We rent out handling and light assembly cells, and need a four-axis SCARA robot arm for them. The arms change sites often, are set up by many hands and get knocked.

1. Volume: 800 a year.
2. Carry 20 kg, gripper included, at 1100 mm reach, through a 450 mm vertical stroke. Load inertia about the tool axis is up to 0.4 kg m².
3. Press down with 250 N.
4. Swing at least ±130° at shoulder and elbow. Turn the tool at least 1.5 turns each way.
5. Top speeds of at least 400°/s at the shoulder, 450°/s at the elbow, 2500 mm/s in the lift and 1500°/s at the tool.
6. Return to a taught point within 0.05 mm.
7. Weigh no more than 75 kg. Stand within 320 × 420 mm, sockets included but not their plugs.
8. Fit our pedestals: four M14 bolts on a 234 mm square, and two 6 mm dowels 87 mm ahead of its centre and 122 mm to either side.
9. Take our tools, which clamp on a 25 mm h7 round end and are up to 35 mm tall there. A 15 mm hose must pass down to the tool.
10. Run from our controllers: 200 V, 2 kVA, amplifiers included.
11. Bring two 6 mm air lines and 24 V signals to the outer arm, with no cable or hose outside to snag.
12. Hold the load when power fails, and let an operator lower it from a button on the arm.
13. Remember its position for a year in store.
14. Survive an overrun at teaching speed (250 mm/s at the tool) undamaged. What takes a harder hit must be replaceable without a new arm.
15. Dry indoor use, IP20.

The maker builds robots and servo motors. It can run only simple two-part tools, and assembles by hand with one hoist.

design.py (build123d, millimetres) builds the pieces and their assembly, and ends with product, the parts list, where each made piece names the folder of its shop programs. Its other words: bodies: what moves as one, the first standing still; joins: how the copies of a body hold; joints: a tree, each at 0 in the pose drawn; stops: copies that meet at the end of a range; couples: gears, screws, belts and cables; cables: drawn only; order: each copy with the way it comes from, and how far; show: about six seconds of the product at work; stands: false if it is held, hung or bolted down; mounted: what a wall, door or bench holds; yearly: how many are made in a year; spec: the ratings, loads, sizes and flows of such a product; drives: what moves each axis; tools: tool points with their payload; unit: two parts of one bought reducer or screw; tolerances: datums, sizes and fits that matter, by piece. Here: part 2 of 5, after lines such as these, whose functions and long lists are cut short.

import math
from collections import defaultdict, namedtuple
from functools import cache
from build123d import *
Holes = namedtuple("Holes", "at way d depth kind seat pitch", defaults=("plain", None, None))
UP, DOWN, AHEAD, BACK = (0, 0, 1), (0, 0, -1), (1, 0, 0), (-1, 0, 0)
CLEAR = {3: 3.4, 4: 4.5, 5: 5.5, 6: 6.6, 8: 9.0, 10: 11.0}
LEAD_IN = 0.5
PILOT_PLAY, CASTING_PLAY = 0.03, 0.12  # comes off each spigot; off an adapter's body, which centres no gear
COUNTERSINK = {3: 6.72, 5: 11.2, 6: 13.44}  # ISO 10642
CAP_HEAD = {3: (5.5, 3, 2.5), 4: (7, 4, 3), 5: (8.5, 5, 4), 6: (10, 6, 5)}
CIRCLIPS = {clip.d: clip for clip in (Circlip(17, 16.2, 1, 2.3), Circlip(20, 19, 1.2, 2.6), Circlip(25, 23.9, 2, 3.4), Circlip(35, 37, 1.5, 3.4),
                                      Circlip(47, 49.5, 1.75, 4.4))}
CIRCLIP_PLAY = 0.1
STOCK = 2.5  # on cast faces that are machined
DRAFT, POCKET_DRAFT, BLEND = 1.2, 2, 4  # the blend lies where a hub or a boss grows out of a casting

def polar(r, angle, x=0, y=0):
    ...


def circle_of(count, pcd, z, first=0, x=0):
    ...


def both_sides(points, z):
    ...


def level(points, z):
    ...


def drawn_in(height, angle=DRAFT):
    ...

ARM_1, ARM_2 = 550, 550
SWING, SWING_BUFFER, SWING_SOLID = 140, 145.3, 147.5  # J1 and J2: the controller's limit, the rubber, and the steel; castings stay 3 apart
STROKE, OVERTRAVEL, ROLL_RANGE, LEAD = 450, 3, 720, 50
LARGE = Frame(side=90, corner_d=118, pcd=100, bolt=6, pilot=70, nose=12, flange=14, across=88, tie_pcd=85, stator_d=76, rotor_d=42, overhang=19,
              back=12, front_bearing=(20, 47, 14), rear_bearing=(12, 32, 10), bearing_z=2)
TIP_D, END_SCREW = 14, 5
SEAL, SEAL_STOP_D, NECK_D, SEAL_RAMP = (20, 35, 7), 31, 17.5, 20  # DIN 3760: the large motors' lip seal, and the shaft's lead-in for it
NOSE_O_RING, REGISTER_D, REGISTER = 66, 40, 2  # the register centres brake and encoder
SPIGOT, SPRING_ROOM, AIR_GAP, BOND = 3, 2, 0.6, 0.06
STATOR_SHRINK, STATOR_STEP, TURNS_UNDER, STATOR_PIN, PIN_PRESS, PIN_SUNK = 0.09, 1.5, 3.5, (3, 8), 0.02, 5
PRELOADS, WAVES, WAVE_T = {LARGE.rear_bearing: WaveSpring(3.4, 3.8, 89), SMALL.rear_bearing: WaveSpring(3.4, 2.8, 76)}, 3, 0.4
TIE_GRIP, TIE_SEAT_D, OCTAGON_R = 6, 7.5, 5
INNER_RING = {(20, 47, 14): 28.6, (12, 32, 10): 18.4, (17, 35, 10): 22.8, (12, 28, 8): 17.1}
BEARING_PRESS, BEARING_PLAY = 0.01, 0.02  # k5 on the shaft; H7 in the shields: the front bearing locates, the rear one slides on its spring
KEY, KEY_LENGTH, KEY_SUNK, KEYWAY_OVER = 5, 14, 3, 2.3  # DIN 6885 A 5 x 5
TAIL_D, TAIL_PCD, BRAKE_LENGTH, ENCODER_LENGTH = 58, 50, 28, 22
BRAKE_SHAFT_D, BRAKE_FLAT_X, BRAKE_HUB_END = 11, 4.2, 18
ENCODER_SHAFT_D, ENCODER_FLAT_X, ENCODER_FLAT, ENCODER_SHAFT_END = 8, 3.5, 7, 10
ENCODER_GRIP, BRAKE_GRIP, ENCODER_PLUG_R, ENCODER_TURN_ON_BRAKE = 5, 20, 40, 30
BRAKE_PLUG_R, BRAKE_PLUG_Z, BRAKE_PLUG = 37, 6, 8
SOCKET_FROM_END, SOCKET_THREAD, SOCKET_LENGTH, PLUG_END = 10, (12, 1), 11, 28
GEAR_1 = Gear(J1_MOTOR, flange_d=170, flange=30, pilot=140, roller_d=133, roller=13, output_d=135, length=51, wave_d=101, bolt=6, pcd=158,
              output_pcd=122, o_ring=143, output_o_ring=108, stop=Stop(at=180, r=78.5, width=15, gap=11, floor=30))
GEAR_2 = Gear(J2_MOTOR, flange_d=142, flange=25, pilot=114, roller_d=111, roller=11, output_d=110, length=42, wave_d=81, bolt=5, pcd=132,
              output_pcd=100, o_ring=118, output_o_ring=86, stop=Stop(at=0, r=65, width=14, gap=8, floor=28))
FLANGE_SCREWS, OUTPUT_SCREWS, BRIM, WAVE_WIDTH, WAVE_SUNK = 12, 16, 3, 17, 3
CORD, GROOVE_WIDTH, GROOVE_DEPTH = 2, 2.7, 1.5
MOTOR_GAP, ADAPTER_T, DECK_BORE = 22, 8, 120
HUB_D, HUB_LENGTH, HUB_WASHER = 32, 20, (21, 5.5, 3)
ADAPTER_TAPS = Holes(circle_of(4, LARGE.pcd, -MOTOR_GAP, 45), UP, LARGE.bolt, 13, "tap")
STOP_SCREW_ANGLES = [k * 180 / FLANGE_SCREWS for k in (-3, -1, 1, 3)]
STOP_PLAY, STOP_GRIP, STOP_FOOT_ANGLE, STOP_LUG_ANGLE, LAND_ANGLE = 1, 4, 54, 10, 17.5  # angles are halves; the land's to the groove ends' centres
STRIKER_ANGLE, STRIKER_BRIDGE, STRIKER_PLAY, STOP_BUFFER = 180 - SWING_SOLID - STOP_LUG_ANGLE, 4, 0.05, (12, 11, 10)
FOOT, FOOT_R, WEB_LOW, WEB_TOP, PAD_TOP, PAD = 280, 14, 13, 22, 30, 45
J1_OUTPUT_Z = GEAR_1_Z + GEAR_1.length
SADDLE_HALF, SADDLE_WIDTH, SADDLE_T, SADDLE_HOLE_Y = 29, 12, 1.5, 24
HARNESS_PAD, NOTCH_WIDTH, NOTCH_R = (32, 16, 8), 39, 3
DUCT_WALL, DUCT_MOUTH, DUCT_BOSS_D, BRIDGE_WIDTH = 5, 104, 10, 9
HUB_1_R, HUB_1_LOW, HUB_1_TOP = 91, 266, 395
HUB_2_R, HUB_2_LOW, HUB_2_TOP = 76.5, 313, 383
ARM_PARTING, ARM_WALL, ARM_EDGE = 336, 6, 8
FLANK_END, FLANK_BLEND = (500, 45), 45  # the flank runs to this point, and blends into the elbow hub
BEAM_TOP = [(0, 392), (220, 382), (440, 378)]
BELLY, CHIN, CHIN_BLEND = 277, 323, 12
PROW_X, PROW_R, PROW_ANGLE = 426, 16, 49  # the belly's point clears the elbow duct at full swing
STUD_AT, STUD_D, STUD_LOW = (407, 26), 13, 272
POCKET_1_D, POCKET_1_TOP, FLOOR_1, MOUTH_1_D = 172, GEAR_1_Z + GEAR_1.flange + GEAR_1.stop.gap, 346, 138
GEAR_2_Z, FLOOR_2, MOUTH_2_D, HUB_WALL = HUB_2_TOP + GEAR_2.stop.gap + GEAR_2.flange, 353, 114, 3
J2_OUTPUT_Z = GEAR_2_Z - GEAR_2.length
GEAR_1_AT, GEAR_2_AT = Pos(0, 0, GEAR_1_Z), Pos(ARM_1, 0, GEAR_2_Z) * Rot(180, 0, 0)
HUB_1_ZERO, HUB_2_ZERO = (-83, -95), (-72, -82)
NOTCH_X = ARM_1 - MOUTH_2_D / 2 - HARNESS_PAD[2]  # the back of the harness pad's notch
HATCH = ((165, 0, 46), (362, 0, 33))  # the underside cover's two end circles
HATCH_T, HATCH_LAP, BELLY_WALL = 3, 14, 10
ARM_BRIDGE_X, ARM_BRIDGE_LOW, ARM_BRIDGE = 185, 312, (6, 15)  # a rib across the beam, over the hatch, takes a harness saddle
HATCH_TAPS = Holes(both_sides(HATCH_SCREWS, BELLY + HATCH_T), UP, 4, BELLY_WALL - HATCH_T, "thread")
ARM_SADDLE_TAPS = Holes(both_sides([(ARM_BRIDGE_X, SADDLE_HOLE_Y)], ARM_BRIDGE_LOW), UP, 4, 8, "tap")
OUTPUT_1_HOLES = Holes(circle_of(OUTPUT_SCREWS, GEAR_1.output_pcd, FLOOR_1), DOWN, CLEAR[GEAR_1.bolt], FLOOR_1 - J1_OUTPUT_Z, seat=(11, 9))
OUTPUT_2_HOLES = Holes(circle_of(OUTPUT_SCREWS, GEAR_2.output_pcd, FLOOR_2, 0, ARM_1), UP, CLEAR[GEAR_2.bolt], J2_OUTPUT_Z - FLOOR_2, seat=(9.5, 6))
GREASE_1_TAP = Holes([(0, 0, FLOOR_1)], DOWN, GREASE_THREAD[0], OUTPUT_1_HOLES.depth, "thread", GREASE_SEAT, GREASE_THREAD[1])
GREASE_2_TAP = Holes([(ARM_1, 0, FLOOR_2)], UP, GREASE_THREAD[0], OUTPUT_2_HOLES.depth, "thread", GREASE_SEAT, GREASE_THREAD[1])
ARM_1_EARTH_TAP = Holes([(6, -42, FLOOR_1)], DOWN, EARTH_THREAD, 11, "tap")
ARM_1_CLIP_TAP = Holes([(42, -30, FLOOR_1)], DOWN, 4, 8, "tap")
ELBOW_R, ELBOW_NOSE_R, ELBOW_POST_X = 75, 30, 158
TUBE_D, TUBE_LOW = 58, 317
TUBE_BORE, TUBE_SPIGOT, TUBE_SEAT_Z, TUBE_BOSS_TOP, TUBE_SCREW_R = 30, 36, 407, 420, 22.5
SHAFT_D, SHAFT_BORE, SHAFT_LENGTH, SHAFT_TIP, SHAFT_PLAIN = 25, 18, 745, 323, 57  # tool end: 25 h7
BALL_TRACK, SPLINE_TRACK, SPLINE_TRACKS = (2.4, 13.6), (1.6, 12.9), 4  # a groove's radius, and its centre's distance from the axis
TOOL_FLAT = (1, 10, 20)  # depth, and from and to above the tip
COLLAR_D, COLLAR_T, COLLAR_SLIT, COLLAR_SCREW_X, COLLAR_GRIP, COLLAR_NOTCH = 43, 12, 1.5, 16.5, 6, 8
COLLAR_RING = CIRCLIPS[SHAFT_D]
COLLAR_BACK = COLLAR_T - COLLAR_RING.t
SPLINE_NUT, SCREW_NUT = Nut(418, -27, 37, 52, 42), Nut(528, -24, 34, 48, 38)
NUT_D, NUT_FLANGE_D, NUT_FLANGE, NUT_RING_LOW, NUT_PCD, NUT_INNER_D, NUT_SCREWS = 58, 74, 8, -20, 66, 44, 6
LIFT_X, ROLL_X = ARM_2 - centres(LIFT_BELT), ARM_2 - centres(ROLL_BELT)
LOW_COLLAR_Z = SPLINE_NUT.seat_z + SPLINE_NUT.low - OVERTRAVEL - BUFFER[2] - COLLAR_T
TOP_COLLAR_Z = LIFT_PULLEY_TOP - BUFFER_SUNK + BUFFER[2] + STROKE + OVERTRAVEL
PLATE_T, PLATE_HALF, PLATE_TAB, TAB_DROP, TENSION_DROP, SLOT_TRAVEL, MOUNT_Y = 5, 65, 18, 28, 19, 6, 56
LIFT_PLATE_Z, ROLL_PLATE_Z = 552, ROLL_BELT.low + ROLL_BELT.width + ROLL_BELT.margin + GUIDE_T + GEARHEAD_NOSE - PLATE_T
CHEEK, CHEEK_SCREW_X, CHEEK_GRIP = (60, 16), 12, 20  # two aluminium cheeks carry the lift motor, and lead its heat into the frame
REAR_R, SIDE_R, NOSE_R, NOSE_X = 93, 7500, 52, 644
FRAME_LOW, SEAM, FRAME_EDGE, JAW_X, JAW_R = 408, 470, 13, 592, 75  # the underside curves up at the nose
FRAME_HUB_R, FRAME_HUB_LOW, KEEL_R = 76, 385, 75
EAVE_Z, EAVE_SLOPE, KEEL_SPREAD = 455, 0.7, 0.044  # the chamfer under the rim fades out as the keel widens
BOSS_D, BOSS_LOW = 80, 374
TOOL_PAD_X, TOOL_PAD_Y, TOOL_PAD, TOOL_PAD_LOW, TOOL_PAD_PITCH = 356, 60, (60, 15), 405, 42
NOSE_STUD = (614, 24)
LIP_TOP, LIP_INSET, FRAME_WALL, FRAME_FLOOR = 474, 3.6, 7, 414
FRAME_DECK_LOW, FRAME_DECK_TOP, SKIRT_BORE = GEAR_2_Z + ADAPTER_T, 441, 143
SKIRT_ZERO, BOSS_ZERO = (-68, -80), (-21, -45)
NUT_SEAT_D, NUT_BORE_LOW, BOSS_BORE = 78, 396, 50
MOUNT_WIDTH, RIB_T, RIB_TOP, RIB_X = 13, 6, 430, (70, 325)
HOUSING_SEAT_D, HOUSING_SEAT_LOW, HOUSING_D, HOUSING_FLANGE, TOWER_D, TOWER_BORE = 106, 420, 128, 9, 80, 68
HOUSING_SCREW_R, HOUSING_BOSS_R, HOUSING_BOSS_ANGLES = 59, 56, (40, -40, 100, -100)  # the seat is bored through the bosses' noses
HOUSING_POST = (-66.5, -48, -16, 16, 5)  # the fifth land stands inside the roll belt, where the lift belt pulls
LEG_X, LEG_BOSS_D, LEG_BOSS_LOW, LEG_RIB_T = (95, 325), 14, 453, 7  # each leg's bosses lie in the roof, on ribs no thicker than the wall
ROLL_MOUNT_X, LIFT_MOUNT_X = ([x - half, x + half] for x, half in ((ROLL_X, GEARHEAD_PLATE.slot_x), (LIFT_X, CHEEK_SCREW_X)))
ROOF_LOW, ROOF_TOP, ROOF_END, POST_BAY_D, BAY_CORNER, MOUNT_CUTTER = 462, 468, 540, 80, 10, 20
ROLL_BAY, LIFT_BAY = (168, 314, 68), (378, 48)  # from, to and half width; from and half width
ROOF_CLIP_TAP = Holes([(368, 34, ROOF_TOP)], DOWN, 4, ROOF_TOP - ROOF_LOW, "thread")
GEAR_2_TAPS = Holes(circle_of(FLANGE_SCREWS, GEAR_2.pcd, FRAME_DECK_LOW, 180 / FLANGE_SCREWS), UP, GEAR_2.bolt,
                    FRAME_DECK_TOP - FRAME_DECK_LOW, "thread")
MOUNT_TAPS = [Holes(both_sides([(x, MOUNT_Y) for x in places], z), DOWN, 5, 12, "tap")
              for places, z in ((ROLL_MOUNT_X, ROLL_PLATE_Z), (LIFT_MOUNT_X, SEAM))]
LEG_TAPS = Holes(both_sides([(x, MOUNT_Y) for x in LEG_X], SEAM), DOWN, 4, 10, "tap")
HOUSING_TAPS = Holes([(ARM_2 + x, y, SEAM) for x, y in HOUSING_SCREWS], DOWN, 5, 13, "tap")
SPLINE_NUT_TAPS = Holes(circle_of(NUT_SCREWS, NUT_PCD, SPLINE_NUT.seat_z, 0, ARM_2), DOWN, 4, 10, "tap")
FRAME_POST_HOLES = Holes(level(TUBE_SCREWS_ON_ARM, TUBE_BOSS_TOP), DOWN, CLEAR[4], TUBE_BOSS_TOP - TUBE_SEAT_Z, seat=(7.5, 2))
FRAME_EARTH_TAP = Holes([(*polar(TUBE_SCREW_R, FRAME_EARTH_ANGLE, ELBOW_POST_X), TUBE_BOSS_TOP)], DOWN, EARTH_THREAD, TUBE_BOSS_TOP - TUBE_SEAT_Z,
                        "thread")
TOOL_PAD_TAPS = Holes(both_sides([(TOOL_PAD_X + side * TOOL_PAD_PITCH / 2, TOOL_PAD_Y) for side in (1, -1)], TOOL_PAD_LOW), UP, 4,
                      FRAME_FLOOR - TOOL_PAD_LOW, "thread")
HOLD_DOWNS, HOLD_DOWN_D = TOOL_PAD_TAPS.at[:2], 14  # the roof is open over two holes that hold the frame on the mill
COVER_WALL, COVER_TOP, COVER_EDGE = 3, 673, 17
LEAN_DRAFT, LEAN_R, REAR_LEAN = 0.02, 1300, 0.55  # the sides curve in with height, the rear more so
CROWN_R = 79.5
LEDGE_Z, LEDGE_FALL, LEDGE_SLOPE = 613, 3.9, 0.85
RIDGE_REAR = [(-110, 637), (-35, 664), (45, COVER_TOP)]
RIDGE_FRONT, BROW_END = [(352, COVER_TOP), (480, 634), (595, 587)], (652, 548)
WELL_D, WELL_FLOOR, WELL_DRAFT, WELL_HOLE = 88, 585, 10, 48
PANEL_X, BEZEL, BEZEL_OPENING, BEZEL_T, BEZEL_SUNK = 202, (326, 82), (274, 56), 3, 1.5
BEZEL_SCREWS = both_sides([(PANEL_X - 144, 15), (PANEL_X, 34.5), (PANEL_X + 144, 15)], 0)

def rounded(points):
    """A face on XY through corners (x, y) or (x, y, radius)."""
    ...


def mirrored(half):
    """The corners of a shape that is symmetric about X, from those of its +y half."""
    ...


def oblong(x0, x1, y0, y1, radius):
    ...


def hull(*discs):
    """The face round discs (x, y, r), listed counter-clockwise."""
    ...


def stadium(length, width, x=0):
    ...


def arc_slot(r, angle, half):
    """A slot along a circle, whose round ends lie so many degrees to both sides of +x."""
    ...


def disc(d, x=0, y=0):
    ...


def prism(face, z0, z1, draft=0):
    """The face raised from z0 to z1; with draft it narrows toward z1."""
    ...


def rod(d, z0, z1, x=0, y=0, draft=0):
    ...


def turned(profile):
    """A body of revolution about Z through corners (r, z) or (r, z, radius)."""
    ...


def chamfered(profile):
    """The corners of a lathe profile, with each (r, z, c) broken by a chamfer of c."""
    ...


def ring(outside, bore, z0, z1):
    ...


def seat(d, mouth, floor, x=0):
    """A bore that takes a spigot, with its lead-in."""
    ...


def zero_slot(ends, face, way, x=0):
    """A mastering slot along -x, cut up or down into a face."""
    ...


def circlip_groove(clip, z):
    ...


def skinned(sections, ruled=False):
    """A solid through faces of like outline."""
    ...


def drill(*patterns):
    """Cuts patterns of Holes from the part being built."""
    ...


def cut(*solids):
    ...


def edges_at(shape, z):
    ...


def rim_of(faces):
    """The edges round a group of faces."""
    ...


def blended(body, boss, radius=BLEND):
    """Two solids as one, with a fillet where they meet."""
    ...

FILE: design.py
# ================================================================ first arm


def beam_outline(wall):
    """The beam at the parting: flanks from the shoulder hub that blend into the elbow hub."""
    r, (x, y) = HUB_1_R - 0.2, FLANK_END
    lean = math.atan2(y, x) + math.acos(r / math.hypot(x, y))
    out, along = Vector(math.cos(lean), math.sin(lean)), Vector(math.sin(lean), -math.cos(lean))
    elbow, reach = Vector(ARM_1, 0), HUB_2_R - 1 + FLANK_BLEND
    off = r + FLANK_BLEND - elbow.dot(out)
    centre = elbow + out * off - along * math.sqrt(reach ** 2 - off ** 2)
    blend = FLANK_BLEND + wall
    start, join, end = out * (r - wall), centre - out * blend, centre + (elbow - centre).normalized() * blend
    half = [Edge.make_line(start, join), Edge.make_three_point_arc(join, centre + ((join + end) / 2 - centre).normalized() * blend, end)]
    other = [edge.mirror(Plane.XZ) for edge in half]
    return Face(Wire([Edge.make_three_point_arc(other[0] @ 0, (wall - r, 0), start), *half,
                      Edge.make_three_point_arc(end, (ARM_1 + HUB_2_R - 1 - wall, 0), other[1] @ 1), *other[::-1]]))


def beam(wall):
    """The beam's outside, or with wall its hollow."""
    belly, chin, r = BELLY + (BELLY_WALL if wall else 0), CHIN + wall, PROW_R - wall
    tip = PROW_X + r / math.sin(math.radians(PROW_ANGLE))
    back = tip - HUB_1_R / math.tan(math.radians(PROW_ANGLE))
    with BuildPart() as relief:
        add(prism(oblong(back + 5, 2 * ARM_1, -FOOT, FOOT, 1), belly - 5, chin))
        cut(prism(rounded(mirrored([(tip, 0, r), (back, HUB_1_R), (0, HUB_1_R)])), chin + 1, belly - 6, DRAFT))
        fillet([e for e in edges_at(relief, chin) if abs(e.center().Y) < HUB_1_R * 0.6 and e.center().X < ARM_1], CHIN_BLEND + wall)
    with BuildPart() as sky:
        with BuildSketch(Plane.XZ):
            with BuildLine():
                crest = ThreePointArc(*((x, z - wall) for x, z in BEAM_TOP))
                Polyline(crest @ 1, (2 * ARM_1, (crest @ 1).Y), (2 * ARM_1, SEAM), (-FOOT, SEAM), (-FOOT, (crest @ 0).Y), crest @ 0)
            make_face()
        extrude(amount=FOOT, both=True)
    with BuildPart() as form:
        add([prism(beam_outline(wall), ARM_PARTING, HUB_1_TOP + 5, DRAFT), prism(beam_outline(wall), ARM_PARTING, belly, DRAFT)])
        cut(sky.part)
        fillet(rim_of([f for f in form.faces() if f.normal_at().Z > 0.9]), ARM_EDGE - wall * 0.7)
        if wall:
            fillet(edges_at(form, belly), 3)
        cut(relief.part)
        if not wall:
            under = [f for f in form.faces() if back < f.center().X and belly < f.center().Z < chin + 1
                     and (f.normal_at().Z < -0.1 or f.normal_at().X > 0.5 and f.center().X < tip)]
            fillet([e for e in rim_of(under) if e.center().Z > belly + 1], ARM_EDGE)
            fillet(edges_at(form, belly), ARM_EDGE - 2)
    return form.part


def hub(r, low, top):
    """A hub with its draft from the parting."""
    return turned([(0, low), (r - drawn_in(ARM_PARTING - low), low), (r, ARM_PARTING), (r - drawn_in(top - ARM_PARTING), top), (0, top)])


@cache
def first_arm_body():
    with BuildPart() as body:
        add(blended(beam(0), Pos(ARM_1, 0) * hub(HUB_2_R, HUB_2_LOW - STOCK, HUB_2_TOP + STOCK)))
        add(hub(HUB_1_R, HUB_1_LOW - STOCK, HUB_1_TOP + STOCK))
        add([rod(STUD_D, BELLY + 2, STUD_LOW, x, y, 8) for x, y, _ in both_sides([STUD_AT], 0)])
        for x, d, mouth, floor in ((0, POCKET_1_D - 3, HUB_1_LOW - STOCK - 1, POCKET_1_TOP - STOCK),
                                   (0, GEAR_1.output_d - 2 * STOCK, POCKET_1_TOP - STOCK - 1, J1_OUTPUT_Z - STOCK),
                                   (ARM_1, GEAR_2.output_d - 2 * STOCK, HUB_2_TOP + STOCK + 1, J2_OUTPUT_Z + STOCK)):
            cut(Pos(x, 0) * turned([(0, mouth), (d / 2, mouth), (d / 2 - drawn_in(abs(floor - mouth), 1.5), floor, 3), (0, floor)]))
    return body.part


@cache
def first_arm_room():
    """The core: the beam's hollow round the saddle's bridge, the harness chambers in both hubs, and their three mouths."""
    (width, height), bar = ARM_BRIDGE, ARM_BRIDGE_LOW + 2
    with BuildPart() as room:
        add(beam(ARM_WALL))
        cut(turned([(0, 0), (HUB_1_R + HUB_WALL, 0), (HUB_1_R + HUB_WALL, FLOOR_1, 6), (0, FLOOR_1)]))
        cut(Pos(ARM_1, 0) * turned([(0, SEAM), (HUB_2_R + HUB_WALL, SEAM), (HUB_2_R + HUB_WALL, FLOOR_2, 6), (0, FLOOR_2)]))
        add(rod(MOUTH_1_D, FLOOR_1 + 10, HUB_1_TOP + STOCK + 1))
        add(rod(MOUTH_2_D, HUB_2_LOW - STOCK - 1, FLOOR_2 - 10, ARM_1))
        add(prism(oblong(NOTCH_X, ARM_1, -NOTCH_WIDTH / 2, NOTCH_WIDTH / 2, NOTCH_R), HUB_2_LOW - STOCK, FLOOR_2 - 10))
        add(prism(hatch_outline(HATCH_LAP), BELLY - 1, BELLY + BELLY_WALL + 1))
        extrude(Plane.XZ * oblong(ARM_BRIDGE_X - width / 2, ARM_BRIDGE_X + width / 2, bar, bar + height, 2), HUB_1_R, both=True, mode=Mode.SUBTRACT)
        cut(prism(arm_saddle_seat(BRIDGE_WIDTH + 0.5), bar + 1.5, ARM_BRIDGE_LOW - STOCK, POCKET_DRAFT))
        cut(*(rod(BRIDGE_WIDTH, bar, bar + height - 3, x, y) for x, y, _ in ARM_SADDLE_TAPS.at))
    return room.part


def arm_saddle_seat(width):
    return hull(*((x, y, width / 2) for x, y, _ in ARM_SADDLE_TAPS.at))


def hatch_outline(inset=0):
    return hull(*((x, y, r - inset) for x, y, r in HATCH))


def stop_at(gear, at):
    """A stop's coordinates: z = 0 on the flange of the reducer that stands at, and +x toward the block."""
    return at * Pos(0, 0, gear.flange) * Rot(0, 0, gear.stop.at)


def land_top(gear):
    """The striker lies on it, and passes over the heads of the block's screws."""
    return STOP_GRIP + CAP_HEAD[gear.bolt][1] + STOP_PLAY + STRIKER_BRIDGE


def stop_groove(gear):
    """The deep part of the groove, in which the block's lug runs."""
    return arc_slot(gear.stop.r, 180 - LAND_ANGLE, gear.stop.width / 2)


def striker_tap(gear, at):
    place = stop_at(gear, at) * Pos(-gear.stop.r, 0, land_top(gear))
    return Holes([tuple(place.position)], tuple(Plane(place).z_dir), gear.bolt, 10, "tap")


@cache
def make_first_arm():
    with BuildPart() as arm:
        add(first_arm_body())
        cut(first_arm_room())
        cut(rod(2 * HUB_1_R + 2, 0, HUB_1_LOW), rod(2 * HUB_1_R + 2, HUB_1_TOP, SEAM))
        cut(rod(2 * HUB_2_R + 2, 0, HUB_2_LOW, ARM_1), rod(2 * HUB_2_R + 2, HUB_2_TOP, SEAM, ARM_1))
        cut(rod(POCKET_1_D, 0, POCKET_1_TOP), seat(GEAR_1.output_d, POCKET_1_TOP, J1_OUTPUT_Z), seat(GEAR_2.output_d, HUB_2_TOP, J2_OUTPUT_Z, ARM_1))
        for gear, at in ((GEAR_1, GEAR_1_AT), (GEAR_2, GEAR_2_AT)):
            _, r, width, gap, floor = gear.stop
            cut(stop_at(gear, at) * ring(2 * r + width, 2 * r - width, gap, land_top(gear)))
            cut(stop_at(gear, at) * prism(stop_groove(gear), land_top(gear), floor))
            drill(striker_tap(gear, at))
        cut(zero_slot(HUB_1_ZERO, HUB_1_LOW, UP), zero_slot(HUB_2_ZERO, HUB_2_TOP, DOWN, ARM_1))
        cut(prism(hatch_outline(), 0, BELLY + HATCH_T), prism(arm_saddle_seat(SADDLE_WIDTH), BELLY, ARM_BRIDGE_LOW))
        drill(OUTPUT_1_HOLES, OUTPUT_2_HOLES, GREASE_1_TAP, GREASE_2_TAP, HATCH_TAPS, ARM_SADDLE_TAPS, ARM_1_EARTH_TAP, ARM_1_CLIP_TAP)
    return arm.part


# ================================================================ second arm


def arm_outline(inset, shift=0):
    """The plan of frame and cover; shift moves its round rear end forward."""
    nose_x = NOSE_X - NOSE_R
    turn = math.degrees(math.asin((nose_x - shift) / (SIDE_R - NOSE_R)))
    nose_y = polar(SIDE_R - NOSE_R, 90 - turn, shift, REAR_R - SIDE_R)[1]
    half = [Edge.make_three_point_arc(*(polar(SIDE_R - inset, 90 - t, shift, REAR_R - SIDE_R) for t in (0, turn / 2, turn))),
            Edge.make_three_point_arc(*(polar(NOSE_R - inset, 90 - t, nose_x, nose_y) for t in (turn, 45, 90)))]
    other = [edge.mirror(Plane.XZ) for edge in half]
    return Face(Wire([Edge.make_three_point_arc(other[0] @ 0, (shift + inset - REAR_R, 0), half[0] @ 0), *half,
                      Edge.make_line(half[1] @ 1, other[1] @ 1), *other[::-1]]))


def tray(wall):
    """The frame's outside, or with wall its hollow."""
    low, draft, top = (FRAME_FLOOR, POCKET_DRAFT, LIP_TOP + 1) if wall else (FRAME_LOW, DRAFT, LIP_TOP)
    keel_r, eave = KEEL_R - 0.2 - wall + drawn_in(top - FRAME_DECK_LOW), EAVE_Z + wall * 0.5
    with BuildPart() as below:
        add(prism(oblong(-FOOT, ARM_2, -FOOT, FOOT, 1), low - 1, eave + 3 * EAVE_SLOPE))
        cut(skinned([Pos(0, 0, eave - i * EAVE_SLOPE) * arm_outline(wall + i) for i in (-4, 26)]))
        cut(prism(hull((0, 0, keel_r), (NOSE_X, 0, keel_r + NOSE_X * KEEL_SPREAD)), top, low - 2, draft))
    with BuildPart() as form:
        add(prism(arm_outline(wall - drawn_in(top - SEAM)), top, low, draft))
        cut(below.part)
        jaw = rounded([(-FOOT, low), (JAW_X + JAW_R - wall, low, JAW_R - wall), (JAW_X + JAW_R - wall, COVER_TOP), (-FOOT, COVER_TOP)])
        extrude(Plane.XZ * jaw, FOOT, both=True, mode=Mode.INTERSECT)
        fillet(rim_of([f for f in form.faces() if f.normal_at().Z < -0.9 and f.center().Z < RIB_TOP]), FRAME_EDGE - wall)
        split(bisect_by=Plane.ZX)
        mirror(about=Plane.ZX)
    return form.part


def roof_plan():
    (rear, front, half), (lift, lift_half) = ROLL_BAY, LIFT_BAY
    return blank(oblong(0, ROOF_END, -FOOT, FOOT, 1), disc(2 * FRAME_HUB_R), disc(POST_BAY_D, ELBOW_POST_X), oblong(rear, front, -half, half, BAY_CORNER),
                 oblong(lift, NOSE_X, -lift_half, lift_half, BAY_CORNER), (HOLD_DOWN_D, HOLD_DOWNS))


def plate_seats():
    """The ends of the two cuts on which the gearhead's plate lies."""
    return [[(x, side * (MOUNT_Y + 1), ROLL_PLATE_Z) for x in ROLL_MOUNT_X] for side in (1, -1)]


@cache
def frame_room():
    """The core: the tray, round the reducer's deck, the ribs, the roof and the bosses that the drives stand on."""
    low, top = FRAME_FLOOR - 1, SEAM + STOCK
    grown = MOUNT_WIDTH + 2 * drawn_in(ROLL_PLATE_Z - TENSION_DROP - low, POCKET_DRAFT)
    with BuildPart() as room:
        add(tray(FRAME_WALL))
        cut(turned([(0, low), (FRAME_HUB_R + 3, low), (FRAME_HUB_R + 2, FRAME_DECK_TOP + STOCK, 3), (0, FRAME_DECK_TOP + STOCK)]))
        cut(rod(TUBE_D + 2, low, TUBE_BOSS_TOP, ELBOW_POST_X, draft=10), rod(NUT_SEAT_D, low, SPLINE_NUT.seat_z + STOCK, ARM_2, draft=10))
        cut(*(prism(oblong(*RIB_X, y - RIB_T / 2, y + RIB_T / 2, 1), low, RIB_TOP, POCKET_DRAFT) for y in (MOUNT_Y, -MOUNT_Y)))
        cut(prism(roof_plan(), ROOF_LOW, ROOF_TOP))
        for x, spread, z in (*((x, 0, ROLL_PLATE_Z + STOCK) for x in ROLL_MOUNT_X), (LIFT_X, CHEEK_SCREW_X, top)):
            half = spread + grown / 2
            boss = prism(oblong(x - half, x + half, MOUNT_Y - grown / 2, REAR_R + grown, grown / 2 - 0.5), low, z, POCKET_DRAFT)
            cut(boss, boss.mirror(Plane.XZ))
        for x in LEG_X:
            rib = prism(oblong(x - LEG_RIB_T / 2, x + LEG_RIB_T / 2, MOUNT_Y - LEG_RIB_T / 2, REAR_R + grown, 2), low, ROOF_LOW + 1, DRAFT)
            boss = rib + rod(LEG_BOSS_D, LEG_BOSS_LOW, top, x, MOUNT_Y, POCKET_DRAFT)
            cut(boss, boss.mirror(Plane.XZ))
        cut(*(prism(hull(*((*polar(r, angle, ARM_2), grown / 2) for r in (HOUSING_BOSS_R, 100))), low, top, POCKET_DRAFT)
              for angle in HOUSING_BOSS_ANGLES))
        cut(prism(Pos(ARM_2, 0) * oblong(*HOUSING_POST), low, top, POCKET_DRAFT))
        add(rod(BOSS_BORE - 4, RIB_TOP, BOSS_LOW - 1, ARM_2, draft=DRAFT))
    return room.part


@cache
def frame_body():
    length, width = TOOL_PAD
    mouth, roof, r = FRAME_HUB_LOW - STOCK, FRAME_DECK_LOW - STOCK, SKIRT_BORE / 2 - 1.5
    with BuildPart() as body:
        add(blended(tray(0), rod(2 * FRAME_HUB_R + 2 * drawn_in(10), FRAME_DECK_TOP + 10, mouth, draft=DRAFT)))
        add(rod(BOSS_D + 1, FRAME_LOW + 2, BOSS_LOW, ARM_2, draft=DRAFT))
        fillet(body.edges(Select.NEW), BLEND)
        fillet(edges_at(body, BOSS_LOW), 3)
        add([prism(Pos(x, y) * stadium(length, width), FRAME_LOW + 2, TOOL_PAD_LOW, 8) for x, y, _ in both_sides([(TOOL_PAD_X, TOOL_PAD_Y)], 0)])
        add([rod(STUD_D + 2, FRAME_FLOOR + 3, TOOL_PAD_LOW, x, y, 8) for x, y, _ in both_sides([NOSE_STUD], 0)])
        add(rod(TUBE_D + 3, FRAME_LOW + 1, TUBE_SEAT_Z - STOCK, ELBOW_POST_X, draft=10))
        cut(turned([(0, mouth), (r, mouth), (r - drawn_in(roof - mouth, POCKET_DRAFT), roof, 3), (0, roof)]))
    return body.part

@cache
def make_frame():
    with BuildPart() as frame:
        add(frame_body())
        cut(frame_room())
        cut(rod(2 * FRAME_HUB_R + 2, 0, FRAME_HUB_LOW), rod(SKIRT_BORE, 0, FRAME_DECK_LOW), rod(SKIRT_BORE, FRAME_DECK_TOP, LIP_TOP))
        cut(seat(DECK_BORE, FRAME_DECK_LOW, FRAME_DECK_TOP))
        cut(zero_slot(SKIRT_ZERO, FRAME_HUB_LOW, UP), zero_slot(BOSS_ZERO, BOSS_LOW, UP, ARM_2))
        cut(prism(arm_outline(-5), SEAM, LIP_TOP) - prism(arm_outline(LIP_INSET), SEAM, LIP_TOP), prism(arm_outline(FRAME_WALL - 0.4), SEAM, LIP_TOP))
        cut(rod(TUBE_D + 6, 0, TUBE_SEAT_Z, ELBOW_POST_X), seat(TUBE_SPIGOT, TUBE_SEAT_Z, TUBE_SEAT_Z + SPIGOT + LEAD_IN, ELBOW_POST_X))
        cut(rod(TUBE_BORE, 0, TUBE_BOSS_TOP, ELBOW_POST_X))
        cut(rod(NUT_SEAT_D + 2, SPLINE_NUT.seat_z, SEAM, ARM_2), seat(NUT_D, SPLINE_NUT.seat_z, NUT_BORE_LOW, ARM_2), rod(BOSS_BORE, 0, SEAM, ARM_2))
        cut(seat(HOUSING_SEAT_D, SEAM, HOUSING_SEAT_LOW, ARM_2))
        cut(*(prism(hull(*((x, y, MOUNT_CUTTER / 2) for x, y, _ in ends)), ROLL_PLATE_Z, SEAM) for ends in plate_seats()))
        drill(GEAR_2_TAPS, *MOUNT_TAPS, LEG_TAPS, HOUSING_TAPS, SPLINE_NUT_TAPS, FRAME_POST_HOLES, TOOL_PAD_TAPS, FRAME_EARTH_TAP, ROOF_CLIP_TAP)
    return frame.part


def lean(z):
    """How far the cover's sides have come in at a height."""
    return (z - SEAM) * LEAN_DRAFT + (z - SEAM) ** 2 / (2 * LEAN_R)


def cover_form(wall):
    """The cover's outside, or with wall its hollow, before well and panel recess."""
    heights = (SEAM, 540, 610, 680)
    side = lambda z: lean(z) + wall
    with BuildPart() as ridge:
        with BuildSketch(Plane.XZ):
            with BuildLine():
                rear = ThreePointArc(*((x, z - wall) for x, z in RIDGE_REAR))
                front = ThreePointArc(*((x - wall * (k + 1) / 7, z - wall) for k, (x, z) in enumerate(RIDGE_FRONT)))
                brow = TangentArc(front @ 1, (BROW_END[0] - wall * 0.7, BROW_END[1] - wall * 0.7), tangent=front % 1)
                Line(rear @ 1, front @ 0)
                Polyline(brow @ 1, ((brow @ 1).X, FRAME_LOW), ((rear @ 0).X, FRAME_LOW), rear @ 0)
            make_face()
        extrude(amount=REAR_R + 10, both=True)
        fillet([e for e in ridge.edges().filter_by(Axis.Y) if abs(e.center().X - RIDGE_FRONT[0][0]) < 2], 80 - wall)
    with BuildPart() as shoulder:
        tilt = Pos(0, 0, LEDGE_Z - wall * 0.5) * Rot(0, LEDGE_FALL, 0)
        add(tilt * prism(oblong(-FOOT, ARM_2 - 30, -FOOT, FOOT, 1), 0, 160))
        cut(tilt * skinned([Pos(0, 0, i * LEDGE_SLOPE) * arm_outline(wall + i, i * REAR_LEAN) for i in (-2, 40)]))
        cut(skinned([Pos(0, 0, z) * hull((lean(z) * REAR_LEAN, 0, CROWN_R - side(z)), (NOSE_X, 0, CROWN_R - side(z))) for z in (540, 590, 640, 690)]))
    with BuildPart() as form:
        add(skinned([Pos(0, 0, z) * arm_outline(side(z), lean(z) * REAR_LEAN) for z in heights]))
        add(ridge.part, mode=Mode.INTERSECT)
        cut(shoulder.part)
        roof = [f for f in form.faces() if f.geom_type in (GeomType.PLANE, GeomType.CYLINDER) and f.normal_at().Z > 0.6]
        fillet(rim_of(roof), COVER_EDGE - wall)
    return form.part


def cover_hollows(wall):
    """The well round the shaft and the recess of the panel's bezel, or with wall their backs."""
    floor, r = WELL_FLOOR - wall, WELL_D / 2 + wall * 0.85
    well = Pos(ARM_2, 0) * turned([(0, floor), (r, floor, 3 + wall), (r + drawn_in(COVER_TOP - floor, WELL_DRAFT), COVER_TOP), (0, COVER_TOP)])
    length, width = (size + 1 + 2 * wall for size in BEZEL)
    return [well, prism(stadium(length, width, PANEL_X), COVER_TOP + 1, COVER_TOP - BEZEL_SUNK - wall, 3)]


@cache
def cover_outside():
    with BuildPart() as outside:
        add(cover_form(0))
        cut(*cover_hollows(0))
    return outside.part


@cache
def cover_room():
    with BuildPart() as room:
        add(cover_form(COVER_WALL))
        cut(*cover_hollows(COVER_WALL))
    return room.part


def cover_openings():
    low = COVER_TOP - BEZEL_SUNK - COVER_WALL
    return [rod(WELL_HOLE + 0.3, WELL_FLOOR + 1, WELL_FLOOR - COVER_WALL, ARM_2, draft=3),
            prism(stadium(*(size + 1 for size in BEZEL_OPENING), PANEL_X), COVER_TOP, low, 3),
            *(rod(CLEAR[3] + 0.4, COVER_TOP, low, x, y) for x, y, _ in BEZEL_SCREWS)]


@cache
def make_cover():
    with BuildPart() as cover:
        add(cover_outside())
        cut(cover_room())
        cut(*cover_openings())
    return cover.part


# ================================================================ servo motors


def octagon(across):
    return rounded([(*polar(across / 2 / math.cos(math.pi / 8), 22.5 + 45 * k), OCTAGON_R) for k in range(8)])


def flange_outline(frame):
    """A square with its corners cut back."""
    a = frame.side / 2
    b = frame.corner_d / math.sqrt(2) - a
    return rounded([(x, y, 3) for x, y in ((a, b), (b, a), (-b, a), (-a, b), (-a, -b), (-b, -a), (b, -a), (a, -b))])


def housing_length(motor):
    return motor.stack + 2 * motor.frame.overhang


def housing_end(motor):
    return -motor.frame.flange - housing_length(motor)


def stack_ends(motor):
    """The rear and the front face of the laminations; the rear one lies on the housing's shoulder."""
    front = -motor.frame.flange - motor.frame.overhang
    return front - motor.stack, front


def rear_bore(frame):
    return frame.stator_d - 2 * STATOR_STEP


def motor_back(motor):
    return housing_end(motor) - motor.frame.back


def encoder_face(motor):
    return motor_back(motor) - BRAKE_LENGTH * motor.brake


def ties(frame, z, hand=1):
    return circle_of(4, frame.tie_pcd, z, hand * 22.5)


def tie_holes(frame, thickness, hand=1):
    """In a shield whose outer face is z = 0; the rear one is turned over, so its hand is -1."""
    return Holes(ties(frame, 0, hand), DOWN, CLEAR[4], thickness, seat=(TIE_SEAT_D, thickness - TIE_GRIP))


def mounting_holes(frame):
    return Holes(circle_of(4, frame.pcd, -frame.flange, 45), UP, CLEAR[frame.bolt], frame.flange)


TAIL_TAPS = Holes(circle_of(3, TAIL_PCD, 0, 60), DOWN, 3, 6, "tap")


def lip_bore(bearing):
    """The hole in a shield's floor: it bears on the outer ring only."""
    return bearing[1] - 8


def spigot(d, root, tip):
    return turned(chamfered([(0, root), ((d - PILOT_PLAY) / 2, root), ((d - PILOT_PLAY) / 2, tip, LEAD_IN), (0, tip)]))


def shield_profile(frame, front, r):
    """What the lathe leaves of a shield, out to r, before its grooves. Its outer face is z = 0."""
    thickness, bearing = (frame.flange, frame.front_bearing) if front else (frame.back, frame.rear_bearing)
    inside, seat_r = -thickness - SPIGOT, (bearing[1] + BEARING_PLAY) / 2
    stator = ((frame.stator_d if front else rear_bore(frame)) - PILOT_PLAY) / 2
    if front:
        lip, floor, pilot, top = lip_bore(bearing) / 2, frame.bearing_z, (frame.pilot - PILOT_PLAY) / 2, frame.nose
    else:
        lip, floor, pilot, top = lip_bore(bearing) / 2 - 2, inside + bearing[2] + SPRING_ROOM, (REGISTER_D - PILOT_PLAY) / 2, REGISTER
    mouth = [(lip, top)]
    if front and frame == LARGE:
        mouth = [(lip, floor + 1.5), (SEAL_STOP_D / 2, floor + 1.5), (SEAL_STOP_D / 2, SEAL_LOW), (SEAL[1] / 2, SEAL_LOW), (SEAL[1] / 2, top, LEAD_IN)]
    return chamfered(mouth + [(pilot, top, LEAD_IN), (pilot, 0), (r, 0), (r, -thickness), (stator, -thickness), (stator, inside, LEAD_IN),
                              (seat_r, inside, LEAD_IN), (seat_r, floor), (lip, floor)])


SEAL_LOW = LARGE.nose - SEAL[2]
NOSE_GROOVE_D, NOSE_GROOVE = LARGE.pilot - 2 * GROOVE_DEPTH, ((LARGE.nose - GROOVE_WIDTH) / 2, (LARGE.nose + GROOVE_WIDTH) / 2)


def race_z(frame):
    """The rear face of the front bearing."""
    return frame.bearing_z - frame.front_bearing[2]


def bearing_clips(frame):
    """The shaft's ring before the front bearing, and the shield's behind it."""
    return CIRCLIPS[frame.front_bearing[0]], CIRCLIPS[frame.front_bearing[1]]


@cache
def make_front_shield(frame):
    clip = bearing_clips(frame)[1]
    with BuildPart() as shield:
        add(turned(shield_profile(frame, True, frame.side)))
        extrude(flange_outline(frame), frame.side, both=True, mode=Mode.INTERSECT)
        cut(circlip_groove(clip, race_z(frame) - clip.t - CIRCLIP_PLAY))
        if frame == LARGE:
            cut(ring(frame.pilot, NOSE_GROOVE_D, *NOSE_GROOVE))
        drill(mounting_holes(frame), tie_holes(frame, frame.flange))
    return shield.part


@cache
def make_rear_shield(frame):
    with BuildPart() as shield:
        add(turned(shield_profile(frame, False, frame.side)))
        extrude(octagon(frame.across), frame.side, both=True, mode=Mode.INTERSECT)
        drill(tie_holes(frame, frame.back, -1), TAIL_TAPS)
    return shield.part


def housing_taps(motor):
    """The tie screws at both ends, and the power socket."""
    frame, end = motor.frame, housing_end(motor)
    wall = (frame.across - rear_bore(frame)) / 2
    return [Holes(ties(frame, -frame.flange), DOWN, 4, 12, "tap"), Holes(ties(frame, end), UP, 4, 12, "tap"),
            Holes([(frame.across / 2, 0, end + SOCKET_FROM_END)], BACK, SOCKET_THREAD[0], wall + 1, "thread", pitch=SOCKET_THREAD[1])]


def stator_pin_hole(motor):
    frame = motor.frame
    return Holes([(-frame.across / 2, 0, stack_ends(motor)[1] - PIN_SUNK)], AHEAD, STATOR_PIN[0] - PIN_PRESS, (frame.across - frame.stator_d) / 2 + 1,
                 "ream")


@cache
def make_motor_housing(motor):
    frame, end, shoulder = motor.frame, housing_end(motor), stack_ends(motor)[0]
    with BuildPart() as housing:
        extrude(Pos(0, 0, end) * octagon(frame.across), housing_length(motor), dir=UP)
        cut(seat(frame.stator_d, -frame.flange, shoulder), seat(rear_bore(frame), end, shoulder))
        drill(*housing_taps(motor), stator_pin_hole(motor))
    return housing.part


def rotor_seat_d(frame):
    return frame.front_bearing[0] + 2


def ground_seats(frame):
    """The radii of the output end and of both bearing seats."""
    return (TIP_D - 0.01) / 2, (frame.front_bearing[0] + BEARING_PRESS) / 2, (frame.rear_bearing[0] + BEARING_PRESS) / 2


def motor_shaft_profile(motor, stock=0):
    """From the output end to the encoder's; stock lies on the seats that are ground."""
    frame = motor.frame
    tip, front, rear = (r + stock for r in ground_seats(frame))
    collar, core, behind = frame.front_bearing[0] / 2 + 2.5, rotor_seat_d(frame) / 2, frame.rear_bearing[0] / 2 + 2
    race, stack = race_z(frame), -frame.flange - frame.overhang
    back = housing_end(motor) + SPIGOT
    past, end = back - frame.rear_bearing[2] - 0.5, encoder_face(motor) - ENCODER_SHAFT_END
    step = motor_back(motor) - BRAKE_HUB_END - 1 if motor.brake else motor_back(motor)
    brake, tail = BRAKE_SHAFT_D / 2, (ENCODER_SHAFT_D - 0.02) / 2
    neck = [(front, motor.shoulder_z, 0.3)]
    if frame == LARGE:
        ramp = frame.nose + 1 + (SEAL[0] - NECK_D) / 2 / math.tan(math.radians(SEAL_RAMP))
        neck = [(NECK_D / 2, motor.shoulder_z, 0.3), (NECK_D / 2, ramp), (front, frame.nose + 1)]
    return chamfered([(0, motor.tip_z), (tip, motor.tip_z, LEAD_IN), (tip, motor.shoulder_z), *neck, (front, race), (collar, race, 0.3), (collar, stack),
                      (core, stack), (core, stack - motor.stack, LEAD_IN), (behind, stack - motor.stack), (behind, back, 0.3), (rear, back),
                      (rear, past, 0.3), (brake, past), (brake, step, LEAD_IN), (tail, step), (tail, end, LEAD_IN), (0, end)])


def key_z(motor):
    return (motor.shoulder_z + motor.tip_z) / 2


def key_room(d, z):
    """The keyway in a shaft of that diameter, on its +x side."""
    return Plane((d / 2 - KEY_SUNK, 0, z), x_dir=UP, z_dir=AHEAD) * prism(stadium(KEY_LENGTH, KEY), 0, KEY)


def shaft_end_taps(motor):
    return [Holes([(0, 0, motor.tip_z)], DOWN, END_SCREW, 2.5 * END_SCREW, "tap"),
            Holes([(0, 0, encoder_face(motor) - ENCODER_SHAFT_END)], UP, 3, 7, "tap")]


def brake_flat(motor):
    """Where the brake's hub sits: from and to, along the shaft."""
    return motor_back(motor) - BRAKE_HUB_END - 1, motor_back(motor) - 1


def encoder_flat(motor):
    end = encoder_face(motor) - ENCODER_SHAFT_END
    return end, end + ENCODER_FLAT


def beyond_flat(x, z0, z1):
    return prism(oblong(x, BRAKE_SHAFT_D, -BRAKE_SHAFT_D, BRAKE_SHAFT_D, 0.1), z0, z1)


@cache
def make_motor_shaft(motor):
    with BuildPart() as shaft:
        add(turned(motor_shaft_profile(motor)))
        cut(key_room(TIP_D, key_z(motor)), circlip_groove(bearing_clips(motor.frame)[0], motor.frame.bearing_z))
        cut(beyond_flat(ENCODER_FLAT_X, *encoder_flat(motor)))
        if motor.brake:
            cut(beyond_flat(BRAKE_FLAT_X, *brake_flat(motor)))
        drill(*shaft_end_taps(motor))
    return shaft.part


@cache
def make_circlip(clip):
    """As it sits in its groove; its eyes are left out"""
    with BuildPart() as circlip:
        add(ring(clip.groove_d, clip.groove_d + math.copysign(2 * clip.width, clip.d - clip.groove_d), 0, clip.t))
        cut(prism(oblong(0, clip.d, -clip.width, clip.width, 0.1), 0, clip.t))
    return circlip.part


@cache
def make_stator(motor):
    """A laminated core with a slot along its back, and the potted end turns of its winding."""
    frame, (low, top), (pin, length) = motor.frame, stack_ends(motor), STATOR_PIN
    bore, outside, coil = frame.rotor_d / 2 + AIR_GAP, (frame.stator_d + STATOR_SHRINK) / 2, frame.stator_d / 2 - TURNS_UNDER
    turns = frame.overhang - SPIGOT - 2
    with BuildPart() as stator:
        add(turned([(bore, low), (bore + 1.5, low), (bore + 1.5, low - turns, 3), (coil, low - turns, 3), (coil, low), (outside - LEAD_IN, low),
                    (outside, low + LEAD_IN), (outside, top), (coil, top), (coil, top + turns, 3), (bore + 1.5, top + turns, 3), (bore + 1.5, top),
                    (bore, top)]))
        cut(prism(oblong(-frame.across, length + 0.5 - frame.across / 2, -pin / 2 - 0.05, pin / 2 + 0.05, 0.3), low, top))
    return stator.part


@cache
def make_rotor(motor):
    with BuildPart() as rotor:
        add(ring(motor.frame.rotor_d, rotor_seat_d(motor.frame) + BOND, *stack_ends(motor)))
    return rotor.part


def raceway(bearing, play=0):
    """The ring that the balls sweep; it is drawn as part of the outer ring"""
    return Pos(0, 0, bearing[2] / 2) * Solid.make_torus(INNER_RING[bearing] / 2 + 0.8, 0.18 * bearing[2] + play)


@cache
def make_inner_ring(bearing):
    with BuildPart() as inner:
        add(ring(INNER_RING[bearing], bearing[0], 0, bearing[2]))
        cut(raceway(bearing, 0.02))
    return inner.part


@cache
def make_outer_ring(bearing):
    with BuildPart() as outer:
        add([ring(bearing[1], INNER_RING[bearing] + 0.6, 0, bearing[2]), raceway(bearing)])
    return outer.part


@cache
def make_preload_spring(bearing):
    """A gapped wave spring as it sits, drawn a tenth into the bearing and the shield that it presses apart."""
    wall, rise = PRELOADS[bearing].wall, (SPRING_ROOM + 0.2 - WAVE_T) / 2
    r = (bearing[1] - wall) / 2 - 0.3
    with BuildPart() as spring:
        for angle in range(5, 360, 10):
            z = SPRING_ROOM / 2 + rise * math.sin(math.radians(WAVES * angle))
            with BuildSketch(Plane((*polar(r, angle), z), x_dir=polar(1, angle), z_dir=polar(1, angle - 90))):
                Rectangle(wall, WAVE_T)
        loft()
    return spring.part


@cache
def make_key():
    with BuildPart() as key:
        add(key_room(2 * KEY_SUNK, 0))
    return key.part


# Brake and encoder stand on z = 0 and point away from the motor.
BRAKE_HOLES = Holes(level(TAIL_TAPS.at, BRAKE_LENGTH), DOWN, CLEAR[3], BRAKE_LENGTH, seat=(6, BRAKE_LENGTH - BRAKE_GRIP))
BRAKE_TAPS = Holes(circle_of(3, TAIL_PCD, BRAKE_LENGTH, 60 + ENCODER_TURN_ON_BRAKE), DOWN, 3, 8, "thread")
ENCODER_HOLES = Holes(level(TAIL_TAPS.at, ENCODER_LENGTH), DOWN, CLEAR[3], ENCODER_LENGTH, seat=(6.4, ENCODER_LENGTH - ENCODER_GRIP))


@cache
def make_brake():
    with BuildPart() as brake:
        add(turned(chamfered([(10, 0), (TAIL_D / 2, 0, LEAD_IN), (TAIL_D / 2, BRAKE_LENGTH, LEAD_IN), (10, BRAKE_LENGTH), (10, 9), (21, 9), (21, 4),
                              (10, 4)])))
        add(spigot(REGISTER_D, BRAKE_LENGTH, BRAKE_LENGTH + REGISTER))
        cut(seat(REGISTER_D, 0, REGISTER + LEAD_IN), rod(20, 0, BRAKE_LENGTH + REGISTER))
        add(Pos(0, 0, BRAKE_PLUG_Z) * prism(oblong(TAIL_D / 2 - 4, BRAKE_PLUG_R, -BRAKE_PLUG / 2, BRAKE_PLUG / 2, 1), -BRAKE_PLUG / 2,
                                            BRAKE_PLUG / 2))
        drill(BRAKE_HOLES, BRAKE_TAPS)
    return brake.part


@cache
def make_brake_disc():
    with BuildPart() as rotor:
        add([rod(18, REGISTER + 1, BRAKE_HUB_END), rod(40, 4.2, 8.8)])
        with BuildSketch():
            Circle(BRAKE_SHAFT_D / 2 + 0.02)
            with Locations((BRAKE_FLAT_X + 0.02, 0)):
                Rectangle(BRAKE_SHAFT_D, BRAKE_SHAFT_D, align=(Align.MIN, Align.CENTER), mode=Mode.SUBTRACT)
        extrude(amount=BRAKE_LENGTH, mode=Mode.SUBTRACT)
    return rotor.part


@cache
def make_encoder():
    """The closed read head of a bearingless encoder; it goes over the code disc, onto the register."""
    with BuildPart() as encoder:
        add(turned([(9, 0), (TAIL_D / 2, 0), (TAIL_D / 2, ENCODER_LENGTH, 2), (0, ENCODER_LENGTH), (0, 17), (9, 17)]))
        cut(seat(REGISTER_D, 0, 8))
        add(prism(oblong(TAIL_D / 2 - 4, ENCODER_PLUG_R, -8, 8, 2), ENCODER_LENGTH / 2 - 5, ENCODER_LENGTH / 2 + 5))
        drill(ENCODER_HOLES)
    return encoder.part


@cache
def make_encoder_disc():
    bore, end = ENCODER_SHAFT_D / 2, ENCODER_SHAFT_END
    with BuildPart() as rotor:
        add(turned([(bore, 1), (7, 1), (7, 5), (18, 5), (18, 6.5), (7, 6.5), (7, end + 3), (CLEAR[3] / 2, end + 3), (CLEAR[3] / 2, end),
                    (bore, end)]))
        add(rod(ENCODER_SHAFT_D + 1, end - ENCODER_FLAT + 1, end) & beyond_flat(ENCODER_FLAT_X + 0.02, 0, end))
    return rotor.part


@cache
def make_motor_socket():
    with BuildPart() as socket:
        add([rod(SOCKET_THREAD[0], -5, 0), rod(13, 0, SOCKET_LENGTH)])
        with BuildSketch():
            RegularPolygon(8, 6, major_radius=False)
        extrude(amount=4)
    return socket.part


@cache
def make_motor_plug():
    with BuildPart() as plug:
        add(turned(chamfered([(6.5, 5), (8.5, 5), (8.5, 16, 1), (6, 16), (5, PLUG_END), (0, PLUG_END), (0, SOCKET_LENGTH), (6.5, SOCKET_LENGTH)])))
    return plug.part


# ================================================================ shoulder and elbow gears


def face_groove(o_ring, z, way):
    middle = o_ring + CORD
    return ring(middle + GROOVE_WIDTH, middle - GROOVE_WIDTH, z, z + way * GROOVE_DEPTH)


def rollers(gear, play=0):
    """The diamond section that the crossed rollers sweep."""
    r, z, half = gear.roller_d / 2, (BRIM + 3 + gear.flange) / 2, gear.roller / 2 + play
    return turned([(r - half, z), (r, z - half), (r + half, z), (r, z + half)])


def flange_holes(gear):
    return Holes(circle_of(FLANGE_SCREWS, gear.pcd, gear.flange, 180 / FLANGE_SCREWS), DOWN, CLEAR[gear.bolt], gear.flange)


def output_taps(gear):
    return Holes(circle_of(OUTPUT_SCREWS, gear.output_pcd, gear.length), DOWN, gear.bolt, 14, "thread")


@cache
def make_flexspline(gear):
    """The hat, with the outer ring of the crossed roller bearing on its brim."""
    bore, race, r, top = gear.wave_d / 2, gear.roller_d / 2 + 0.3, gear.flange_d / 2, gear.length - WAVE_SUNK + 1
    with BuildPart() as hat:
        add(turned(chamfered([(bore, BRIM), (gear.pilot / 2, BRIM), (gear.pilot / 2, 0, LEAD_IN), (r, 0, LEAD_IN), (r, gear.flange, LEAD_IN),
                              (race, gear.flange), (race, BRIM + 1), (bore + 1, BRIM + 1), (bore + 1, top), (bore, top)])))
        cut(rollers(gear, 0.02), face_groove(gear.o_ring, 0, 1))
        drill(flange_holes(gear))
    return hat.part


@cache
def make_circular_spline(gear):
    """The output, with the inner ring of the crossed roller bearing."""
    teeth, race, r, step = gear.wave_d / 2 + 1.1, gear.roller_d / 2 - 0.3, (gear.output_d - PILOT_PLAY) / 2, gear.flange + 1
    with BuildPart() as output:
        add(turned(chamfered([(teeth + 2, BRIM + 3), (race, BRIM + 3), (race, step), (r, step), (r, gear.length, LEAD_IN), (teeth, gear.length),
                              (teeth, step), (teeth + 2, step)])))
        cut(rollers(gear, 0.04), face_groove(gear.output_o_ring, gear.length, -1))
        drill(output_taps(gear))
    return output.part


@cache
def make_crossed_rollers(gear):
    with BuildPart() as cage:
        add(rollers(gear))
    return cage.part


def keyed_bore(d, z0, z1):
    return prism(rounded([(0, -KEY / 2), (d / 2 + KEYWAY_OVER, -KEY / 2), (d / 2 + KEYWAY_OVER, KEY / 2), (0, KEY / 2)]), z0, z1)


@cache
def make_wave_generator(gear):
    """Its keyed hub drives the cam through an Oldham coupling, which takes up 0.08 of offset; the coupling is drawn solid"""
    r, top, low = gear.wave_d / 2 - 0.05, gear.length - WAVE_SUNK, gear.motor.shoulder_z - MOTOR_GAP
    with BuildPart() as cam:
        add(turned(chamfered([(TIP_D / 2, low, 1), (HUB_D / 2, low, LEAD_IN), (HUB_D / 2, top - WAVE_WIDTH), (r, top - WAVE_WIDTH, LEAD_IN),
                              (r, top, LEAD_IN), (HUB_D / 2, top), (HUB_D / 2, low + HUB_LENGTH), (TIP_D / 2, low + HUB_LENGTH, 0.3)])))
        cut(ring(2 * r - 8, 2 * r - 22, top - 3, top), keyed_bore(TIP_D, low, top))
    return cam.part


def adapter_profile(gear):
    """The reducer's spigot and the motor's pilot bore are turned in one chucking."""
    bore, body, r, pilot = LARGE.pilot / 2, (DECK_BORE - CASTING_PLAY) / 2, gear.flange_d / 2, (gear.pilot - PILOT_PLAY) / 2
    return chamfered([(bore, -MOTOR_GAP, 1), (body, -MOTOR_GAP, 1), (body, -ADAPTER_T), (r, -ADAPTER_T, LEAD_IN), (r, 0, LEAD_IN), (pilot, 0),
                      (pilot, BRIM - LEAD_IN, LEAD_IN), (bore, BRIM - LEAD_IN, LEAD_IN)])


def adapter_holes(gear):
    return Holes(level(flange_holes(gear).at, -ADAPTER_T), UP, CLEAR[gear.bolt], ADAPTER_T)


@cache
def make_adapter(gear):
    with BuildPart() as adapter:
        add(turned(adapter_profile(gear)))
        drill(adapter_holes(gear), ADAPTER_TAPS)
    return adapter.part


@cache
def make_lip_seal():
    shaft, outside, width = SEAL[0] / 2, SEAL[1] / 2 + 0.1, SEAL[2]
    with BuildPart() as seal:
        add(turned([(shaft + 1, 0), (outside, 0), (outside, width), (outside - 2.5, width), (outside - 2.5, 2), (shaft + 2, 2),
                    (shaft + 2, width - 1), (shaft + 0.6, width - 1), (shaft - 0.15, width - 2.2)]))
    return seal.part


@cache
def make_o_ring(bore):
    with BuildPart() as o_ring:
        Torus((bore + CORD) / 2, CORD / 2)
    return o_ring.part


def plain_outline(size, radius):
    return oblong(-size[0] / 2, size[0] / 2, -size[1] / 2, size[1] / 2, radius)


def sector(inside, outside, angle, corner):
    """Part of a ring, so many degrees to both sides of +x, with rounded corners."""
    arcs = [Edge.make_three_point_arc(*(polar(r, t) for t in (-angle, 0, angle))) for r in (inside, outside)]
    face = Face(Wire([arcs[0], Edge.make_line(arcs[0] @ 1, arcs[1] @ 1), arcs[1], Edge.make_line(arcs[1] @ 0, arcs[0] @ 0)]))
    return face.fillet_2d(corner, face.vertices())


def stop_foot(gear):
    return sector(gear.output_d / 2 + STOP_PLAY, gear.flange_d / 2, STOP_FOOT_ANGLE, 2)


def stop_lug(gear):
    half = gear.stop.width / 2 - STOP_PLAY
    return sector(gear.stop.r - half, gear.stop.r + half, STOP_LUG_ANGLE, 1)


def stop_heights(gear):
    """Of a block's foot and of its lug."""
    return gear.stop.gap - STOP_PLAY, gear.stop.floor - 1.5 * STOP_PLAY


def head_slots(gear):
    """The width of the slots in which the screws' heads lie, and the ends of each; they open outward."""
    return 2 * gear.bolt, [(polar(gear.pcd / 2, angle), polar(gear.flange_d / 2 + gear.bolt, angle)) for angle in STOP_SCREW_ANGLES]


def stop_holes(gear):
    return Holes([(*polar(gear.pcd / 2, angle), STOP_GRIP) for angle in STOP_SCREW_ANGLES], DOWN, CLEAR[gear.bolt], STOP_GRIP)


@cache
def make_stop_block(gear):
    (foot, lug), (width, slots) = stop_heights(gear), head_slots(gear)
    with BuildPart() as block:
        extrude(stop_foot(gear), foot, dir=UP)
        extrude(stop_lug(gear), lug, dir=UP)
        cut(*(prism(hull((*a, width / 2), (*b, width / 2)), STOP_GRIP, foot) for a, b in slots))
        drill(stop_holes(gear))
    return block.part


# A striker's outer face is z = 0, and its legs point to +z.


def striker_outline(gear):
    half = gear.stop.width / 2 - STRIKER_PLAY
    return sector(gear.stop.r - half, gear.stop.r + half, STRIKER_ANGLE, 0.5)


def striker_leg(gear, side):
    """Its round back lies in the end of the groove."""
    way = arc_slot(gear.stop.r, STRIKER_ANGLE - LAND_ANGLE, gear.stop.width / 2 - STRIKER_PLAY)
    return (Rot(0, 0, side * STRIKER_ANGLE) * way & striker_outline(gear)).face()


def striker_height(gear):
    return gear.stop.floor - land_top(gear) + STRIKER_BRIDGE - 0.5


def striker_hole(gear):
    return Holes([(gear.stop.r, 0, 0)], UP, CLEAR[gear.bolt], STRIKER_BRIDGE)


def buffer_seat(gear, side):
    """The foot of the step's back, at one end of a striker; x runs out along the groove."""
    return Rot(0, 0, side * (180 - SWING_BUFFER - STOP_LUG_ANGLE)) * Pos(gear.stop.r, 0) * Rot(0, 0, side * 90) * Pos(-STOP_BUFFER[0], 0)


@cache
def make_striker(gear):
    length, width, height = STOP_BUFFER
    with BuildPart() as striker:
        extrude(striker_outline(gear), STRIKER_BRIDGE, dir=UP)
        for side in (1, -1):
            extrude(striker_leg(gear, side), striker_height(gear), dir=UP)
            cut(buffer_seat(gear, side) * prism(oblong(0, 2 * length, -2 * width, 2 * width, 0.1), 0, height))
        with Locations(Plane(striker_hole(gear).at[0], z_dir=DOWN)):
            CounterSinkHole(CLEAR[gear.bolt] / 2, COUNTERSINK[gear.bolt] / 2, STRIKER_BRIDGE, 90)
    return striker.part


def stop_buffer_outline():
    length, width, _ = STOP_BUFFER
    return oblong(0, length, -width / 2, width / 2, 1)


@cache
def make_stop_buffer():
    """It is squeezed by a quarter, and has taken about 3 J, when the striker's steel takes over."""
    with BuildPart() as buffer:
        extrude(stop_buffer_outline(), STOP_BUFFER[2], dir=UP)
    return buffer.part


# ================================================================ lift and roll


def spline_tracks(z0, z1, play=0):
    return [rod(2 * SPLINE_TRACK[0] - play, z0, z1, x, y) for x, y, _ in circle_of(SPLINE_TRACKS, 2 * SPLINE_TRACK[1], 0, 45)]


@cache
def make_quill():
    """The hollow shaft: a two-start ball screw crossed by straight spline grooves."""
    pitch, r, (ball, ball_r), (depth, low, high) = LEAD / 2, SHAFT_D / 2, BALL_TRACK, TOOL_FLAT
    turns = int((SHAFT_LENGTH - SHAFT_PLAIN - COLLAR_T - 20) // pitch)
    top = SHAFT_PLAIN + turns * pitch
    with BuildPart() as section:
        add(ring(SHAFT_D, SHAFT_BORE, 0, pitch))
        for start in (9, 189):
            path = Edge.make_helix(LEAD, pitch + 10, ball_r, center=(0, 0, -5))
            track = Face(Wire.make_circle(ball, Plane(path @ 0, x_dir=AHEAD, z_dir=path % 0)))
            cut(Rot(0, 0, start) * Solid.sweep(track, Wire([path]), is_frenet=True))
        cut(*spline_tracks(-1, pitch + 1))
    with BuildPart() as ends:
        add([turned(chamfered([(SHAFT_BORE / 2, end), (r, end, LEAD_IN), (r, inner), (SHAFT_BORE / 2, inner)]))
             for end, inner in ((0, SHAFT_PLAIN), (SHAFT_LENGTH, top))])
        cut(*spline_tracks(-1, SHAFT_LENGTH + 1))
        cut(circlip_groove(COLLAR_RING, TOP_COLLAR_Z + COLLAR_BACK - SHAFT_TIP), circlip_groove(COLLAR_RING, LOW_COLLAR_Z - CIRCLIP_PLAY - SHAFT_TIP))
        cut(prism(oblong(-r, r, r - depth, 2 * r, 0.1), low, high))
        cut(Plane((0, -r, (low + high) / 2), z_dir=(0, 1, 0)) * Solid.make_cone(2, 0, 2, Plane((0, 0, -0.5))))
    with BuildPart() as quill:
        add(ends.part.fuse(*(Pos(0, 0, SHAFT_PLAIN + k * pitch) * section.solid() for k in range(turns)), glue=True))
    return quill.part


NUT_HOLES = Holes(circle_of(NUT_SCREWS, NUT_PCD, NUT_FLANGE), DOWN, CLEAR[4], NUT_FLANGE)


def nut_taps(nut):
    return Holes(circle_of(NUT_SCREWS, nut.pulley_pcd, nut.top, 30), DOWN, 5, 12, "thread")
